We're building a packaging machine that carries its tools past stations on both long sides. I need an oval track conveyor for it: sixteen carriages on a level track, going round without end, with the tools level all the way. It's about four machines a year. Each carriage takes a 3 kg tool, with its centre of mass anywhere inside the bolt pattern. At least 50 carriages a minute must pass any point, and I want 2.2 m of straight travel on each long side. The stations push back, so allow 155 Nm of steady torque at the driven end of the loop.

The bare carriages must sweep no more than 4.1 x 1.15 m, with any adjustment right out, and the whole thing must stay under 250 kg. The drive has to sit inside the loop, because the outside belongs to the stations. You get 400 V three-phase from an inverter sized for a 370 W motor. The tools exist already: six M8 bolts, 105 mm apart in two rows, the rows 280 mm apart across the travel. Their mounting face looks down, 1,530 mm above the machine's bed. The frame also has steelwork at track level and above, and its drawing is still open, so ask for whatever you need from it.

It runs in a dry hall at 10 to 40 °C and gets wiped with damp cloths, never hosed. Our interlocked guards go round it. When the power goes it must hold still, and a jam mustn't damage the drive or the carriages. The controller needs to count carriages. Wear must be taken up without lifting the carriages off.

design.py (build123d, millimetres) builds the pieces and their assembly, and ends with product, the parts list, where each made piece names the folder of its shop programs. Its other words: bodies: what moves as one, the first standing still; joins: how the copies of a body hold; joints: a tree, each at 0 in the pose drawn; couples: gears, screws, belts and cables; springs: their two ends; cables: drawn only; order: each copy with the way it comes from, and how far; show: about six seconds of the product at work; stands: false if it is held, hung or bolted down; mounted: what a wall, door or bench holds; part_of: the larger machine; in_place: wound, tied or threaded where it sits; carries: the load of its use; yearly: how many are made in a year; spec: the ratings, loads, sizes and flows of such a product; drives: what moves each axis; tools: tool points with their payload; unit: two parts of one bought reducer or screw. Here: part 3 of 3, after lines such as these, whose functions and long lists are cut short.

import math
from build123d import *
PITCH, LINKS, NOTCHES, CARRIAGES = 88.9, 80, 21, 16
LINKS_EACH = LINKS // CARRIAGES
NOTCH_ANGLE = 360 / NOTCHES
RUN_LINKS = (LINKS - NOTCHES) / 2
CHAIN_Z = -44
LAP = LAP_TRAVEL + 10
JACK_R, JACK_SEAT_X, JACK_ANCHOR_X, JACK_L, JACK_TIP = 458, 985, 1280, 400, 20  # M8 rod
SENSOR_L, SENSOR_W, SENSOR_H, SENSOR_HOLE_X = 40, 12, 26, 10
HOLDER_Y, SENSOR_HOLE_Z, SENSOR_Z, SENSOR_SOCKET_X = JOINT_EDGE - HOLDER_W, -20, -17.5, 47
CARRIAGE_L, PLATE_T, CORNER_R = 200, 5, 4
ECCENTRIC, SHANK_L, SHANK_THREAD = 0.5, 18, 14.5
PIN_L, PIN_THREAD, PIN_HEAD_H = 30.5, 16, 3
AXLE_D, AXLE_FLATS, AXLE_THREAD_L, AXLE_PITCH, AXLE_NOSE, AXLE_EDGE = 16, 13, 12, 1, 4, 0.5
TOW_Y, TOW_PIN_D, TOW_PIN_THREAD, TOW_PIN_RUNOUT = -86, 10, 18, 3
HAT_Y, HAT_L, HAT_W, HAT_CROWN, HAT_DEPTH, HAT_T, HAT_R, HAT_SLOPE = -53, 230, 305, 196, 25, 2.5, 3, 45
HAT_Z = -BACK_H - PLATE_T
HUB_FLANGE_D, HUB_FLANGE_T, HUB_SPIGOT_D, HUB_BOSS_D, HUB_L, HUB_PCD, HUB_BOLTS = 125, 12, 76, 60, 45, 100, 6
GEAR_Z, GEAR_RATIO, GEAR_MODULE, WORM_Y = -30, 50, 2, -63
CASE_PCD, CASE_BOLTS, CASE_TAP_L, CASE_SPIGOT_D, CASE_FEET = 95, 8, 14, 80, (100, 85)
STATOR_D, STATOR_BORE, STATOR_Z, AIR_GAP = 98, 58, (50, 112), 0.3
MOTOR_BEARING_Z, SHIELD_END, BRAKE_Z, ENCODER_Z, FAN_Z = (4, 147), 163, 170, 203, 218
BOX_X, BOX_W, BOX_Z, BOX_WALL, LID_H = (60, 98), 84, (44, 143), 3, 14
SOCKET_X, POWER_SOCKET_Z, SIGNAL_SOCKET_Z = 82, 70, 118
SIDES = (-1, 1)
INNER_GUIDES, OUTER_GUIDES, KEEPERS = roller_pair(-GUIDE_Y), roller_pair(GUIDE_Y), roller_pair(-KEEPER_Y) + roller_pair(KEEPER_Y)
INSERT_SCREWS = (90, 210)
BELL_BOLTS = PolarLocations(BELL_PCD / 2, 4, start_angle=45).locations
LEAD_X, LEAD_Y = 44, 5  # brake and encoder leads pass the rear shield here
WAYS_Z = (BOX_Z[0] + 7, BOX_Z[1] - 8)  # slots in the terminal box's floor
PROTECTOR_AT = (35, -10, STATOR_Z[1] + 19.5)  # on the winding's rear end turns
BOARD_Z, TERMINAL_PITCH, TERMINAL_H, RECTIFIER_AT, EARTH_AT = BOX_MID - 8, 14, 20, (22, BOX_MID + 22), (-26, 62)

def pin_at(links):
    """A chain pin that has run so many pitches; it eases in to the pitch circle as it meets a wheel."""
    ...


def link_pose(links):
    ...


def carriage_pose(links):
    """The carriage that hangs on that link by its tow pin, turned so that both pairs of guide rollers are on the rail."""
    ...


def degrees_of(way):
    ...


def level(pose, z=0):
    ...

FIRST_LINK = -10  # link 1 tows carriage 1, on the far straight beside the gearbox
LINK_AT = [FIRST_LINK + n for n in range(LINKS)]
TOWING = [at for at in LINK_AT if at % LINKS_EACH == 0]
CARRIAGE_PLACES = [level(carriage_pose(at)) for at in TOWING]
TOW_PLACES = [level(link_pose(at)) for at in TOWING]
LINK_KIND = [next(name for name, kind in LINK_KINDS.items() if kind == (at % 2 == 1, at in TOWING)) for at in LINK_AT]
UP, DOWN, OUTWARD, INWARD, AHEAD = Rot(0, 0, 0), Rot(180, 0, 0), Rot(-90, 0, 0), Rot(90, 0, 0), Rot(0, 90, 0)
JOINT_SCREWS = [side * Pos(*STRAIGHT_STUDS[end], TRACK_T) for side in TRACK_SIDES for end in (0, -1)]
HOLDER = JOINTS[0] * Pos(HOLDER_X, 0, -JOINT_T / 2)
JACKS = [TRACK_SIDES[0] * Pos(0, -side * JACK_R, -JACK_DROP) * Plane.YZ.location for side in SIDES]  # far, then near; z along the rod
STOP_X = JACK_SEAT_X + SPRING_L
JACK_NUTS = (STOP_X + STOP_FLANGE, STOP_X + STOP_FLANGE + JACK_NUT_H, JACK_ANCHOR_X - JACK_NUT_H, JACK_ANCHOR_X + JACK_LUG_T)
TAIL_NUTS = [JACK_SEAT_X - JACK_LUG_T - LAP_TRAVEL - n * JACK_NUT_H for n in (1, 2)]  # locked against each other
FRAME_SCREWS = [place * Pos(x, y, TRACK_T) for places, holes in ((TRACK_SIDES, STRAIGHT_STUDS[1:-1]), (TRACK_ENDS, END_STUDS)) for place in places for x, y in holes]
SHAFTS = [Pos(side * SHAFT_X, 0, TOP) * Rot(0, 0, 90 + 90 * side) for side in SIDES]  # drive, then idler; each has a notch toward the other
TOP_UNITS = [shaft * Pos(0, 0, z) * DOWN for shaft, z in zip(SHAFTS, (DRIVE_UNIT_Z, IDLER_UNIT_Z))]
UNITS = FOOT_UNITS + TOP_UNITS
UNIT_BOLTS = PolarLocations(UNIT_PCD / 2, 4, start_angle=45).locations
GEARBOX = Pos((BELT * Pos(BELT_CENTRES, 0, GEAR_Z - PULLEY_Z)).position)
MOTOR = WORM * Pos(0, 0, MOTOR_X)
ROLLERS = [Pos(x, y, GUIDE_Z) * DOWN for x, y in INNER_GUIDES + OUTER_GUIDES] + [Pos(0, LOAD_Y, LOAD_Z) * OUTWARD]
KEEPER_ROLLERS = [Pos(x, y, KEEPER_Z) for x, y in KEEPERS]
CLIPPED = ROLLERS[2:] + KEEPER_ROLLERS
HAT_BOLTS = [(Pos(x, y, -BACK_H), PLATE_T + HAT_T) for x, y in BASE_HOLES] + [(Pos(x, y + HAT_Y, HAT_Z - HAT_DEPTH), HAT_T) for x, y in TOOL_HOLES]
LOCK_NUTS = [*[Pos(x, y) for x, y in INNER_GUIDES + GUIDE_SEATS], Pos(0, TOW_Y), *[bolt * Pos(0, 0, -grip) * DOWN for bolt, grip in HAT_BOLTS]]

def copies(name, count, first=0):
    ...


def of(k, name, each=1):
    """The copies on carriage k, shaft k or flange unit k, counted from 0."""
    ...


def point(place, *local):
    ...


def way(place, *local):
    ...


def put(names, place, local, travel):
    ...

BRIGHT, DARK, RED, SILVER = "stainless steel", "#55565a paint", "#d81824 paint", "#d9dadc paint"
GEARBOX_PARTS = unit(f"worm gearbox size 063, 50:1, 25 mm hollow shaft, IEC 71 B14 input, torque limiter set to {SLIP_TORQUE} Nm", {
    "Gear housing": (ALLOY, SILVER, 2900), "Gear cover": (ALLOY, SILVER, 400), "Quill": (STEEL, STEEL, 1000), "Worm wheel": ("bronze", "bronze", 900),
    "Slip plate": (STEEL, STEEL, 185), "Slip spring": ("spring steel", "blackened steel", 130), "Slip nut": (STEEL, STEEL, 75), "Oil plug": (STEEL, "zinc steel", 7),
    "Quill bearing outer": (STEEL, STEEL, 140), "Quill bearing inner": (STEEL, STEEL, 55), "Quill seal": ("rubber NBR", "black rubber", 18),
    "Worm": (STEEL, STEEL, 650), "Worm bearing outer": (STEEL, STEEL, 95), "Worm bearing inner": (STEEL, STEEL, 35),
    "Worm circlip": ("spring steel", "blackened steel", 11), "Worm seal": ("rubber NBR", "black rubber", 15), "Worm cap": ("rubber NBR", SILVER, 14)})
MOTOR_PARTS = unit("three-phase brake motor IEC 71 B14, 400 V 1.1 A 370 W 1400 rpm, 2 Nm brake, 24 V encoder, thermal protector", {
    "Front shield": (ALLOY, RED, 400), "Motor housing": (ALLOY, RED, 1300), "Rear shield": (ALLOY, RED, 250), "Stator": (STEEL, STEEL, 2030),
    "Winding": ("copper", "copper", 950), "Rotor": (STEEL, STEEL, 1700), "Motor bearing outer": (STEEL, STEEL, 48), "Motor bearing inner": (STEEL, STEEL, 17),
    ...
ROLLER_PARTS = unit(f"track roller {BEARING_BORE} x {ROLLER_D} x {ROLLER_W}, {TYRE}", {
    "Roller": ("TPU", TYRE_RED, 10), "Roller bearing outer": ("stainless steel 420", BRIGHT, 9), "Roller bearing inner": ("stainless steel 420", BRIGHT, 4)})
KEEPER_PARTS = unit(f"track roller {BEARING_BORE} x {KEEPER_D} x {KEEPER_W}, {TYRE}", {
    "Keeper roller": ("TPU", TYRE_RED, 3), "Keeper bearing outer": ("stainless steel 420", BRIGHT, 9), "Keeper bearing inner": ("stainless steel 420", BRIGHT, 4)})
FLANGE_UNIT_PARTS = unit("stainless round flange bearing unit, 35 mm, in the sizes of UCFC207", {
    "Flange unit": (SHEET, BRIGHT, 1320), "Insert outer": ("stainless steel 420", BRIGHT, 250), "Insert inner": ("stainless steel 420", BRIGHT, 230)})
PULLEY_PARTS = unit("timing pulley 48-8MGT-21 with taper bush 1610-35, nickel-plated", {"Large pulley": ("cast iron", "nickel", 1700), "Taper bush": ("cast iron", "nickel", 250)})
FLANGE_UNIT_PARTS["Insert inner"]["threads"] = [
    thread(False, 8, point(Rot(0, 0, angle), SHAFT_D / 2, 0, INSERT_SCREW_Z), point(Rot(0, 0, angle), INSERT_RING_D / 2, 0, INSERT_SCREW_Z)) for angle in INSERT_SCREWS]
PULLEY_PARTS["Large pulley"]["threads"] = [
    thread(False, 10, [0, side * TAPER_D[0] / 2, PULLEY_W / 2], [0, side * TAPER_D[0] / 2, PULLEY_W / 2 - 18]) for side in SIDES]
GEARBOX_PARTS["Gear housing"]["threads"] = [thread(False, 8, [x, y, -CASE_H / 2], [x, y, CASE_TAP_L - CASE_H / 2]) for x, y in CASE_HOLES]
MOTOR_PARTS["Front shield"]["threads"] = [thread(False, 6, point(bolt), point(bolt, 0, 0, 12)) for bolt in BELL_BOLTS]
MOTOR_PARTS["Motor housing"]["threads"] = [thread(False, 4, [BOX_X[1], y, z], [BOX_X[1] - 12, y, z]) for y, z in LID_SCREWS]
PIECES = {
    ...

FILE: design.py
    **{name: {"bought": size, "finish": BRIGHT} for name, size in {
        "Base screw": "ISO4762 M5x8", "Joint screw": "ISO4762 M10x30", "Track screw": "ISO4762 M10x25", "Sensor bracket screw": "ISO4762 M5x10",
        "Sensor screw": "ISO4762 M3x16", "Jack rod": f"ROD M8x{JACK_L}", "Jack nut": "ISO4032 M8", "Tail nut": "ISO4032 M8", "Belt jack screw": "ISO4017 M8x45",
        "Gearbox screw": "ISO4762 M8x20", "Motor plate screw": "ISO4762 M10x25", "Motor plate washer": "ISO7089 M10",
        "Bracket screw": "ISO7380 M6x20", "Motor bolt": "ISO4017 M6x16", "Wing bolt": "ISO4017 M6x12", "Insert screw": "ISO4026 M8x8",
        "Unit washer": "ISO7089 M12", "Top unit nut": "ISO4032 M12", "End screw": "ISO4762 M10x20", "Lid screw": "ISO4762 M4x16"}.items()},
}
for screw in ("Track screw", "Joint screw", "Motor plate screw", "Foot screw", "Top unit screw"):  # the last passes through the host's plate into its own nut
    PIECES[screw]["hosted"] = True

ON_CARRIAGE = {"Back plate": 1, "Top plate": 1, "Tow lug": 1, "Base plate": 1, "Tool bracket": 1, "Base screw": 2, "Flange bolt": len(HAT_BOLTS), "Lock nut": len(LOCK_NUTS),
               "Roller bearing inner": len(ROLLERS), "Keeper bearing inner": len(KEEPERS), "Guide pin": 2, "Plain bush": 2, "Eccentric pin": 2, "Load axle": 1,
               "Keeper axle": len(KEEPERS), "Keeper screw": len(KEEPERS), "Circlip": len(CLIPPED), "Pad bracket": 4, "Bracket screw": 4, "Wiper pad": 4, "Pad screw": 4, "Tow pin": 1}
LINK_COPIES = [f"{kind}-{LINK_KIND[:n + 1].count(kind)}" for n, kind in enumerate(LINK_KIND)]
IN_MESH = [LINK_COPIES[side * int(RUN_LINKS / 2) - FIRST_LINK] for side in SIDES]  # where the far run leaves one wheel and meets the other
ROLLER_PLACES = [carriage * roller for carriage in CARRIAGE_PLACES for roller in ROLLERS]
KEEPER_PLACES = [carriage * roller for carriage in CARRIAGE_PLACES for roller in KEEPER_ROLLERS]
PAIRS = ("Oil plug", "Quill bearing outer", "Quill bearing inner", "Quill seal", "Worm bearing outer", "Worm bearing inner", "Worm circlip",
         "Motor bearing outer", "Motor bearing inner")
SHAFT_COPIES = ("Drive shaft-1", "Idler shaft-1")
UNDER_TRACK = {"Straight plate-1": ["Joint plate-1", "Joint plate-2", "Jack lug-1"], "Straight plate-2": ["Joint plate-3", "Joint plate-4", "Jack lug-3"],
               "End plate-1": ["Jack lug-2", "Jack lug-4"]}


def on_shaft(k):
    inserts = [name for n in (k, k + 2) for name in of(n, "Insert inner") + of(n, "Insert screw", 2)]
    return [SHAFT_COPIES[k], *[copy for name in ("Hub", "Notched wheel", "Hub key", "Hub screw", "Hub pin", "Foot pin") for copy in of(k, name)],
            *[copy for name in ("Wheel sleeve", "Wheel washer", "Wheel bolt") for copy in of(k, name, HUB_BOLTS)], *inserts]


def on_link(n):
    blocks = [k for k, at in enumerate(TOWING) if at == LINK_AT[n]]
    return [LINK_COPIES[n], *[copy for k in blocks for copy in of(k, "Tow block") + of(k, "Block insert", 2) + of(k, "Wing bolt", 2)]]


def hinge(name, on, moves, place, **more):
    return {"name": name, "type": "hinge", "on": on, "moves": moves, "at": point(place), "axis": way(place, 0, 0, 1), **more}


def tow_hinge(k):
    """The tow pin stands loosely in its block: the chain pulls, and the rail steers.

    The range is what the track uses; the block could swing about 30 degrees and slide along its slot
    """
    ends = [f"link {k * LINKS_EACH + 1}", f"carriage {k + 1}"]
    return hinge(f"tow pin {k + 1}", *(ends if k else ends[::-1]), CARRIAGE_PLACES[k] * Pos(0, TOW_Y, CHAIN_Z), range=[-1.5, 1.5], slack=True)


def chain_hinge(n):
    return hinge(f"chain pin {n}", f"link {n}", f"link {n + 1}", level((pin_at(LINK_AT[n] - 0.5), 1), CHAIN_Z), range=[-60, 60], limp=True)


def run_values(links):
    """The angles at the chain's pins and the tow pins once it has run so many pitches."""
    ways = [link_pose(at + links)[1] for at in LINK_AT]
    return {**{f"chain pin {n}": degrees_of(ways[n] / ways[n - 1]) for n in range(1, LINKS)},
            **{f"tow pin {k + 1}": degrees_of(carriage_pose(at + links)[1] / ways[at - FIRST_LINK]) for k, at in enumerate(TOWING)}}


def running(links, steps_each=4):
    """The chain runs clockwise: up a ramp to its rated speed, and down again."""
    start, last, steps, count = run_values(0), {}, [], links * steps_each
    for n in range(1, count + 1):
        speed = WHEEL_SPEED * min(1, (min(n, count + 1 - n) - 0.5) / (RAMP_LINKS * steps_each)) ** 0.5
        now = {name: round(value - start[name], 4) for name, value in run_values(n / steps_each).items()}
        moved = {name: value for name, value in now.items() if value != last.get(name, 0)}
        steps.append({"move": {"drive wheel": NOTCH_ANGLE * n / steps_each, **moved}, "seconds": NOTCH_ANGLE / steps_each / speed, "steady": True})
        last = now
    return steps


def track_groups(n):
    """The weldments of a straight and of a bend; a jig holds rail and keel in one plane."""
    strips = {shape: [{"put": [f"{shape} plate-{n}"]}, put([f"{shape} rail-{n}"], UP, (0, 0, 1), 10), put([f"{shape} keel-{n}"], UP, (0, 0, -1), 10)] for shape in ("Straight", "End")}
    return [{"group": f"{shape} {n}", "steps": steps + [put([name], UP, (0, 0, -1), 30) for name in UNDER_TRACK.get(f"{shape} plate-{n}", [])]} for shape, steps in strips.items()]


def jack_steps(k):
    """The rod, with its spring and three nuts, goes through the straight's lug before the bend is pushed on."""
    nuts = of(k, "Jack nut", len(JACK_NUTS))
    return [{"group": f"jack {k + 1}", "steps": [
                {"put": of(k, "Jack rod")},
                put(nuts[2:3], UP, (1, 0, 0), 30),
                *[put([name], UP, (-1, 0, 0), JACK_L / 2) for name in (nuts[1], nuts[0], *of(k, "Spring stop"), *of(k, "Take up spring"))]]},
            put([f"@jack {k + 1}"], UP, (1, 0, 0), JACK_L),
            *[put([name], UP, (-1, 0, 0), 60) for name in of(k, "Tail nut", len(TAIL_NUTS))]]


def carriage_steps(k):
    """Built on the bench and pushed on from inside; its outer rollers close it round rail and keel, and are set there, rolled clear of the joint plates."""
    place, part = CARRIAGE_PLACES[k], {name: of(k, name, each) for name, each in ON_CARRIAGE.items()}
    rollers = [list(parts) for names, places in ((ROLLER_PARTS, ROLLERS), (KEEPER_PARTS, KEEPERS)) for parts in zip(*(of(k, name, len(places)) for name in names))]
    axles = part["Eccentric pin"] + part["Load axle"] + part["Keeper axle"]
    clipped = [f"@axle {k + 1}.{n + 1}" for n in range(len(axles))]

    def set_in(name, *moves):
        return {"put": [name], "path": [way(place, *move) for move in moves]}

    return [
        *[{"group": group[1:], "steps": [{"put": [pin]}, put(roller, place * at, (0, 0, 1), 15), put([clip], place * at, (0, 0, 1), 10)]}
          for group, pin, roller, clip, at in zip(clipped, axles, rollers[2:], part["Circlip"], CLIPPED)],
        {"group": f"tow block {k + 1}", "steps": [{"put": of(k, "Tow block")}, put(of(k, "Block insert", 2), TOW_PLACES[k], (0, -1, 0), 15)]},
        {"group": f"carriage {k + 1}", "steps": [
            {"put": part["Base plate"]},
            *[put(part[name], place, (0, 0, 1), 10) for name in ("Back plate", "Top plate", "Tow lug")],
            put([f"@tow block {k + 1}"], place, (0, -1, 0), 90),
            put(part["Tow pin"], place, (0, 0, -1), 105),
            put(part["Pad bracket"], place, (0, 1, 0), 115),
            put(part["Bracket screw"], place, (0, -1, 0), 20),
            set_in(clipped[2], (0, AXLE_THREAD_L + 1, 0), (0, 0, -PLATE_T), (0, 100, 0)),  # the load roller passes under the top plate and rises into its window
            put(part["Plain bush"], place, (0, 1, 0), 80),
            *[{"put": roller, "path": [way(place, 0, 0, -PLATE_T), way(place, 0, 90, 0)]} for roller in rollers[:2]],  # from below, onto the bush's nose
            *[set_in(name, (0, 0, -PIN_L - 3), (0, 90, 0)) for name in part["Guide pin"]],
            put(part["Lock nut"][:2] + part["Lock nut"][4:5], place, (0, 0, 1), 20),
            *[set_in(name, (0, 0, PLATE_T), (0, 90, 0)) for name in clipped[3:5]],
            put(part["Keeper screw"][:2], place, (0, 0, -1), 15),
            put(part["Tool bracket"], place, (0, 0, -1), 10),
            put(part["Base screw"], place, (0, 0, -1), 40),
            put(part["Flange bolt"], place, (0, 0, 1), 160),
            put(part["Lock nut"][5:], place, (0, 0, -1), 45),
            put(part["Wiper pad"][0::2], place, (-1, 0, 0), 10),
            put(part["Pad screw"][0::2], place, (-1, 0, 0), 25),
            put(part["Wiper pad"][1::2], place, (1, 0, 0), 10),
            put(part["Pad screw"][1::2], place, (1, 0, 0), 25)]},
        put([f"@carriage {k + 1}"], place, (0, -1, 0), 110),
        *[set_in(name, (0, 0, -SHANK_L - 1), (90 * side, 0, 0)) for name, side in zip(clipped[:2], SIDES)],
        put(part["Lock nut"][2:4], place, (0, 0, 1), 20),
        *[set_in(name, (0, 0, PLATE_T), (40 * side, 0, 0), (0, 0, -PLATE_T), (30 * side, 0, 0)) for name, side in zip(clipped[5:], SIDES)],
        put(part["Keeper screw"][2:], place, (0, 0, -1), 45)]


def shaft_steps(k):
    """Shaft, wheel and both flange units are put together, and go in from the middle of the loop."""
    place, (foot, top) = SHAFTS[k], ([name for part in FLANGE_UNIT_PARTS for name in of(n, part)] for n in (k, k + 2))
    return [
        {"group": f"shaft {k + 1}", "steps": [
            {"put": [SHAFT_COPIES[k]]},
            put(of(k, "Hub key"), place, (1, 0, 0), 10),
            put(of(k, "Hub"), place, (0, 0, 1), 150),
            put(of(k, "Hub pin") + of(k, "Foot pin"), place, (0, 1, 0), 100),
            put(of(k, "Hub screw"), place, (1, 0, 0), 15),
            put(of(k, "Notched wheel"), place, (0, 0, 1), 115),
            put(of(k, "Wheel sleeve", HUB_BOLTS), place, (0, 0, 1), 15),
            put(of(k, "Wheel washer", HUB_BOLTS), place, (0, 0, 1), 10),
            put(of(k, "Wheel bolt", HUB_BOLTS), place, (0, 0, 1), 30),
            put(foot, place, (0, 0, -1), 55),
            put(top, place, (0, 0, 1), 90),
            *[put([screw], UNITS[n] * Rot(0, 0, angle), (1, 0, 0), 12) for n in (k, k + 2) for screw, angle in zip(of(n, "Insert screw", 2), INSERT_SCREWS)]]},
        put([f"@shaft {k + 1}"], place, (1, 0, 0), 400),
        put(of(k, "Unit washer", 4) + of(k + 2, "Unit washer", 4), place, (0, 0, 1), 50),
        put(of(k, "Foot screw", 4) + of(k, "Top unit screw", 4), place, (0, 0, 1), 70),
        *[{"put": [name], "path": [[0, 0, -15], way(TOP_UNITS[k] * bolt, 60, 0, 0), [0, 0, 100]]} for name, bolt in zip(of(k, "Top unit nut", 4), UNIT_BOLTS)]]


def whole(parts):
    return [name for part in parts for name in copies(part, 1 + (part in PAIRS))]


def lead(d, colour, *stations, place=MOTOR):
    """A wire through (point, direction) stations, in the axes of that place."""
    return {"d": d, "finish": f"{colour} plastic", "through": [["frame", point(place, *at), way(place, *along)] for at, along in stations]}

def motor_leads():
    sink, across, front, rear = (-1, 0, 0), (0, 1, 0), (0, 0, -1), (0, 0, 1)
    floor, wall, (first_row, star_row) = BOX_X[0], 6 - BOX_W / 2, (BOARD_Z + side * TERMINAL_PITCH / 2 for side in SIDES)
    lug, coil_z, (rectifier_y, rectifier_z) = floor + 11.5, STATOR_Z[0] - 1.4, RECTIFIER_AT
    pins = [((SOCKET_X + at.position.X, wall, POWER_SOCKET_Z - at.position.Y), across) for at in PolarLocations(7, 6, start_angle=-45)]
    leads = [lead(WIRE_D, "green", pins[3], ((floor + 4, *EARTH_AT), sink))]
    for n, colour in enumerate(("brown", "black", "grey")):
        y = (n - 1) * TERMINAL_PITCH
        leads.append(lead(WIRE_D, colour, pins[n], ((floor + TERMINAL_H + 7, y - 7, first_row - 2), (0, 1, 0.3)), ((floor + TERMINAL_H, y, first_row), sink)))
        starts = ([((lug, y, first_row - 4), front)], [((lug, y + 2.4, star_row - 3.2), (0, 0.6, -0.8)), ((lug, y + TERMINAL_PITCH / 2, first_row), front)])
        for start, way_y in zip(starts, (8 * n - 10, 8 * n - 6)):
            leads.append(lead(WIRE_D, colour, *start, ((lug, way_y, coil_z + 8), front), ((lug - 8, way_y, coil_z), sink), ((37, way_y, coil_z), sink)))
    for side, supply, colour in zip(SIDES, ("blue", "brown"), ("black", "red")):
        x, y, z = floor + 12 + 2 * side, LEAD_Y + 1.5 * side, rectifier_z - 5
        leads.append(lead(WIRE_D, supply, pins[4 + (side > 0)], ((x + 4, wall + 9, BOARD_Z), rear), ((x, wall + 9, z - 8), rear), ((x, wall + 17, z), across),
                          ((x, rectifier_y - 15, z), across)))
        leads.append(lead(WIRE_D, colour, ((floor + 12, y + 5, rectifier_z + 9), rear), ((LEAD_X + 10, y + 3, WAYS_Z[1]), sink), ((LEAD_X, y, WAYS_Z[1] + 11), rear),
                          ((LEAD_X, y, BRAKE_Z - 5), rear), ((LEAD_X + 3, y, BRAKE_Z + 12), rear), ((39.5, y, BRAKE_Z + 20), sink)))
    x, y, z = PROTECTOR_AT
    leads.append(lead(SIGNAL_CABLE_D, "white", ((SOCKET_X - 3.5, wall, SIGNAL_SOCKET_Z + 1), across), ((LEAD_X + 11, y, WAYS_Z[1] - 1), sink), ((x + 4, y, z), sink)))
    return [*leads, lead(ENCODER_CABLE_D, "grey", ((SOCKET_X, wall, SIGNAL_SOCKET_Z), across), ((LEAD_X + 11, -LEAD_Y, WAYS_Z[1] - 1), sink),
                         ((LEAD_X, -LEAD_Y, WAYS_Z[1] + 10), rear), ((LEAD_X, -LEAD_Y, BRAKE_Z - 5), rear), ((LEAD_X + 3, -LEAD_Y, ENCODER_Z - 9), rear),
                         ((34.5, -LEAD_Y, ENCODER_Z + 3.5), sink))]


def sensor_lead():
    stations = ((SENSOR_L / 2, -9, (1, 0, 0)), (SENSOR_SOCKET_X - 8, -11, (1, 0, 0)), (SENSOR_SOCKET_X, -3, (0, 1, 0)))
    return lead(SIGNAL_CABLE_D, "black", *[((x, HOLDER_Y + y, SENSOR_HOLE_Z), along) for x, y, along in stations], place=HOLDER)


WHEEL_SPEED, RAMP_LINKS = 84, 3  # degrees a second: 1400 rpm / 50 / 2
WIRE_D, SIGNAL_CABLE_D, ENCODER_CABLE_D = 1.6, 2.6, 3  # 0.75 mm2; two or three cores, and four cores, of 0.14 mm2

product = {
    "name": "Oval track carriage conveyor",
    "yearly": 4,
    "pieces": PIECES,
    "bodies": {
        "frame": [],
        "drive wheel": on_shaft(0) + ["Large pulley-1", "Taper bush-1", "Bush key-1", *copies("Bush screw", 2)],
        "idler wheel": on_shaft(1),
        "gearbox output": ["Output shaft-1", "Small pulley-1", "Pulley screw-1", "Quill key-1", "Pulley key-1", "End washer-1", "End screw-1",
                           "Quill-1", "Worm wheel-1", "Slip plate-1", "Slip spring-1", "Slip nut-1", *copies("Quill bearing inner", 2)],
        "rotor": ["Rotor-1", "Worm-1", "Brake disc-1", "Encoder ring-1", "Fan-1", *copies("Worm bearing inner", 2), *copies("Motor bearing inner", 2)],
        **{f"carriage {k + 1}": [copy for name, each in ON_CARRIAGE.items() for copy in of(k, name, each)] for k in range(CARRIAGES)},
        **{f"link {n + 1}": on_link(n) for n in range(LINKS)},
        **{f"roller {n + 1}": of(n, "Roller") + of(n, "Roller bearing outer") for n in range(len(ROLLER_PLACES))},
        **{f"keeper {n + 1}": of(n, "Keeper roller") + of(n, "Keeper bearing outer") for n in range(len(KEEPER_PLACES))}},
    "joins": [
        # TIG. Rails and keels are only stitched on both sides, 3 mm fillets, not welded all along
        *[[f"{shape} {strip}-{n}", f"{shape} plate-{n}", "weld"] for shape in ("Straight", "End") for strip in ("rail", "keel") for n in (1, 2)],
        *[[name, plate, "weld"] for plate, names in UNDER_TRACK.items() for name in names],
        ["Jack lug-5", "Motor plate-1", "weld"],
        # Carriage frames have 3 mm fillets in their inside corners, which end at the arch; the jig's pin lines up the two holes
        # for the tow pin, and the rollers' holes are reamed afterwards
        *[[*of(k, name), *of(k, "Back plate"), "weld"] for k in range(CARRIAGES) for name in ("Top plate", "Tow lug", "Base plate")],
        ["Taper bush-1", "Drive shaft-1", "press"],  # it slides on, and its two screws wedge it shut
        *[[insert, *of(k, "Tow block"), "press"] for k in range(CARRIAGES) for insert in of(k, "Block insert", 2)],  # knurled, and pressed in hot
        *[[sleeve, *of(k, "Notched wheel"), "press"] for k in (0, 1) for sleeve in of(k, "Wheel sleeve", HUB_BOLTS)],
        *[[*of(k, pin), shaft, "press"] for k, shaft in enumerate(SHAFT_COPIES) for pin in ("Hub pin", "Foot pin")]],
    "joints": [
        hinge("drive wheel", "frame", "drive wheel", SHAFTS[0] * DOWN),
        hinge("idler wheel", "frame", "idler wheel", SHAFTS[1] * DOWN),
        hinge("gearbox output", "frame", "gearbox output", GEARBOX * DOWN),
        hinge("rotor", "frame", "rotor", MOTOR),
        {"name": "travel", "type": "slide", "on": "frame", "moves": "carriage 1", "at": point(CARRIAGE_PLACES[0]), "axis": [1, 0, 0], "range": [0, 2100]},
        tow_hinge(0),
        *[chain_hinge(n) for n in range(1, LINKS)],
        *[tow_hinge(k) for k in range(1, CARRIAGES)],
        *[hinge(f"roller {n + 1}", f"carriage {n // len(ROLLERS) + 1}", f"roller {n + 1}", place) for n, place in enumerate(ROLLER_PLACES)],
        *[hinge(f"keeper {n + 1}", f"carriage {n // len(KEEPERS) + 1}", f"keeper {n + 1}", place) for n, place in enumerate(KEEPER_PLACES)]],
    "springs": [{"copy": f"Take up spring-{k + 1}", "from": ["frame", point(jack, 0, 0, JACK_SEAT_X)], "to": ["frame", point(jack, 0, 0, STOP_X)]} for k, jack in enumerate(JACKS)],
    "couples": [
        {"follows": "gearbox output", "drive": "drive wheel", "between": ["Small pulley-1", "Large pulley-1"], "belt": "Belt-1"},
        {"follows": "rotor", "drive": "gearbox output", "ratio": GEAR_RATIO, "between": ["Worm-1", "Worm wheel-1"], "unit": True},
        {"follows": "travel", "drive": "drive wheel", "ratio": PITCH / NOTCH_ANGLE, "between": [IN_MESH[0], "Notched wheel-1"]},
        {"follows": "idler wheel", "drive": "travel", "ratio": NOTCH_ANGLE / PITCH, "between": ["Notched wheel-2", IN_MESH[1]]}],
    # Rated: 2.5 Nm x 50 x 0.65 x 2 x 0.96. Peak: the limiter's 85 Nm x 2 x 0.96, which is 550 N in the chain and 2800 N in the belt;
    # it slips in a jam and when the brake falls in at speed. Sixteen loaded carriages ask 66 Nm on the ramp.
    "drives": [{"joint": "drive wheel", "by": ["Stator-1", "Rotor-1"], "rated": 155, "peak": 163, "speed": WHEEL_SPEED, "brake": True}],
    "tools": [{"on": f"Tool bracket-{k + 1}", "at": point(place, 0, HAT_Y, HAT_Z - HAT_DEPTH - HAT_T), "payload_kg": 3} for k, place in enumerate(CARRIAGE_PLACES)],
    # Inverter, safety relay and stop buttons belong to the host machine's cabinet; its cables plug in at three keyed sockets.
    # Rails:   400 V three-phase from the inverter, 1.1 A rated, 1.7 A peak; 230 V from the brake contactor, 0.1 A; 24 V DC from the control supply, 0.1 A.
    # Fuses:   in the cabinet, a 6 A breaker before the inverter, and 1 A each in the brake's and the 24 V line.
    # Earth:   the motor's own stud; the gearbox through the four motor bolts; track and shafts through their screws in the host's earthed frame.
    # Motor:   inverter U V W and earth, power socket, terminal board (star) and earth stud, six leads to the winding. The fan sits on the rotor.
    # Brake:   contactor on the inverter's relay output, two pins of the power socket, rectifier, two leads to the coil; it closes without current.
    # Encoder: inverter's counter input, M12 socket, four-core cable to the read head.
    # Heat:    inverter's thermal input, two more pins of that socket, twin cable to the protector on the winding.
    # Sensor:  controller's 24 V input, M12 socket on the sensor bracket, three-core cable; it counts the tool brackets that pass under it,
    #          and so homes the encoder; a late pulse means that the limiter has slipped, and stops the drive.
    # Stop:    two channels through the safety relay switch off the inverter's torque and drop the brake contactor.
    "cables": [*motor_leads(), sensor_lead()],
    # Every thread on a carriage, link or shaft that has no lock nut gets medium thread locker.
    # Wheel bolts 25 Nm, load axles 20, gearbox screws 18, guide nuts 10, keeper and bracket screws 7, base screws and wing bolts 4,
    # tow pin nuts 4 beyond their drag, pad screws 1.5.
    "order": [
        *track_groups(1), *track_groups(2),
        {"put": ["@End 2"]},
        put(["@Straight 1", "@Straight 2"], UP, (1, 0, 0), LAP + 50),  # the tips of tongues and steps are eased by hand
        *jack_steps(0), *jack_steps(1),
        put(["@End 1"], UP, (1, 0, 0), LAP + 50),
        put(["Jack nut-4", "Jack nut-8"], UP, (1, 0, 0), 15),
        put(copies("Track spacer", len(JOINT_SCREWS + FRAME_SCREWS)), UP, (0, 0, 1), 20),
        put(copies("Joint screw", len(JOINT_SCREWS)) + copies("Track screw", len(FRAME_SCREWS)), UP, (0, 0, 1), 35),
        put(["Sensor bracket-1"], UP, (0, 0, -1), 10),
        put(copies("Sensor bracket screw", 2), UP, (0, 0, -1), 30),
        put(["Carriage sensor-1"], UP, (0, -1, 0), 20),
        put(copies("Sensor screw", 2), UP, (0, -1, 0), 20),
        put(["Sensor socket-1"], UP, (0, 1, 0), 20),
        *[step for k in range(CARRIAGES) for step in carriage_steps(k)],
        *shaft_steps(0), *shaft_steps(1),
        # The chain is closed with its connecting link; then each spring's nut is run up until its stop shows the gap, and locked
        {"put": LINK_COPIES, "in_place": "threaded"},
        *[{"put": of(k, "Wing bolt", 2), "path": [way(place, 0, -40, 0), [0, 0, 100]]} for k, place in enumerate(TOW_PLACES)],
        {"group": "drive", "steps": [
            {"put": whole(GEARBOX_PARTS)},
            put(whole(MOTOR_PARTS), MOTOR, (0, 0, 1), 40),
            *[{"put": [name], "path": [way(MOTOR * bolt, *move) for move in ((0, 0, -16.5), (14, 0, 0), (0, 0, 6), (30, 0, 0))]}
              for name, bolt in zip(copies("Motor bolt", 4), BELL_BOLTS)],
            put(copies("Lid screw", 4), MOTOR, (1, 0, 0), 25),
            {"group": "output shaft", "steps": [{"put": ["Output shaft-1"]}, put(["Quill key-1", "Pulley key-1"], UP, (1, 0, 0), 10)]},
            put(["@output shaft"], UP, (0, 0, 1), 120),
            put(["End washer-1"], UP, (0, 0, -1), 10),
            put(["End screw-1"], UP, (0, 0, -1), 25),
            {"group": "motor plate", "steps": [
                {"put": ["Motor plate-1"]},
                put(["Jack lug-5"], UP, (0, 0, -1), 10),
                put(["Jack nut-9", "Jack nut-10"], UP, (0, 0, -1), 25),
                put(["Belt jack screw-1"], UP, (1, 0, 0), 50)]},
            put(["@motor plate"], UP, (0, 0, -1), 30),
            put(copies("Gearbox screw", CASE_BOLTS), UP, (0, 0, -1), 40),
            put(["Small pulley-1"], UP, (0, 0, 1), 30),
            put(["Pulley screw-1"], UP, (1, 0, 0), 20)]},
        put(["@drive"], UP, (0, 0, 1), 200),
        put(copies("Motor plate washer", 2), UP, (0, 0, 1), 130),
        put(copies("Motor plate screw", 2), UP, (0, 0, 1), 150),
        put(["Bush key-1"], UP, (1, 0, 0), 10),
        put(whole(PULLEY_PARTS), UP, (0, 0, 1), 30),
        put(copies("Bush screw", 2), UP, (0, 0, 1), 20),
        # With the motor unplugged and its plate slid in, the endless belt has 28 mm of slack and passes the flanges. The jack screw bears
        # on the edge of the host's table and draws it to 1400 N a strand; then the plate's two screws are tightened to 35 Nm.
        {"put": ["Belt-1"], "in_place": "wound"}],
    "show": running(23),
    "carries": [{"on": ["Tool bracket-1"], "newtons": 30}],
    "stands": False,
    "part_of": "packaging machine",
    # No wall or bench holds these, but the host's frame: the plates along their outer edge, the units by their flanges, the motor
    # plate on a table; the idler's bend and units stand together on the frame's sliding end
    "mounted": ["Straight plate-1", "Straight plate-2", "End plate-1", "End plate-2", *copies("Flange unit", len(UNITS)), "Motor plate-1"],
    "spec": {"grams": 197000, "volts": 400, "watts": 370,  # the mass is an estimate, without the host's frame
             "loads": [{"joint": "drive wheel", "newton_metres": 155}]},
}
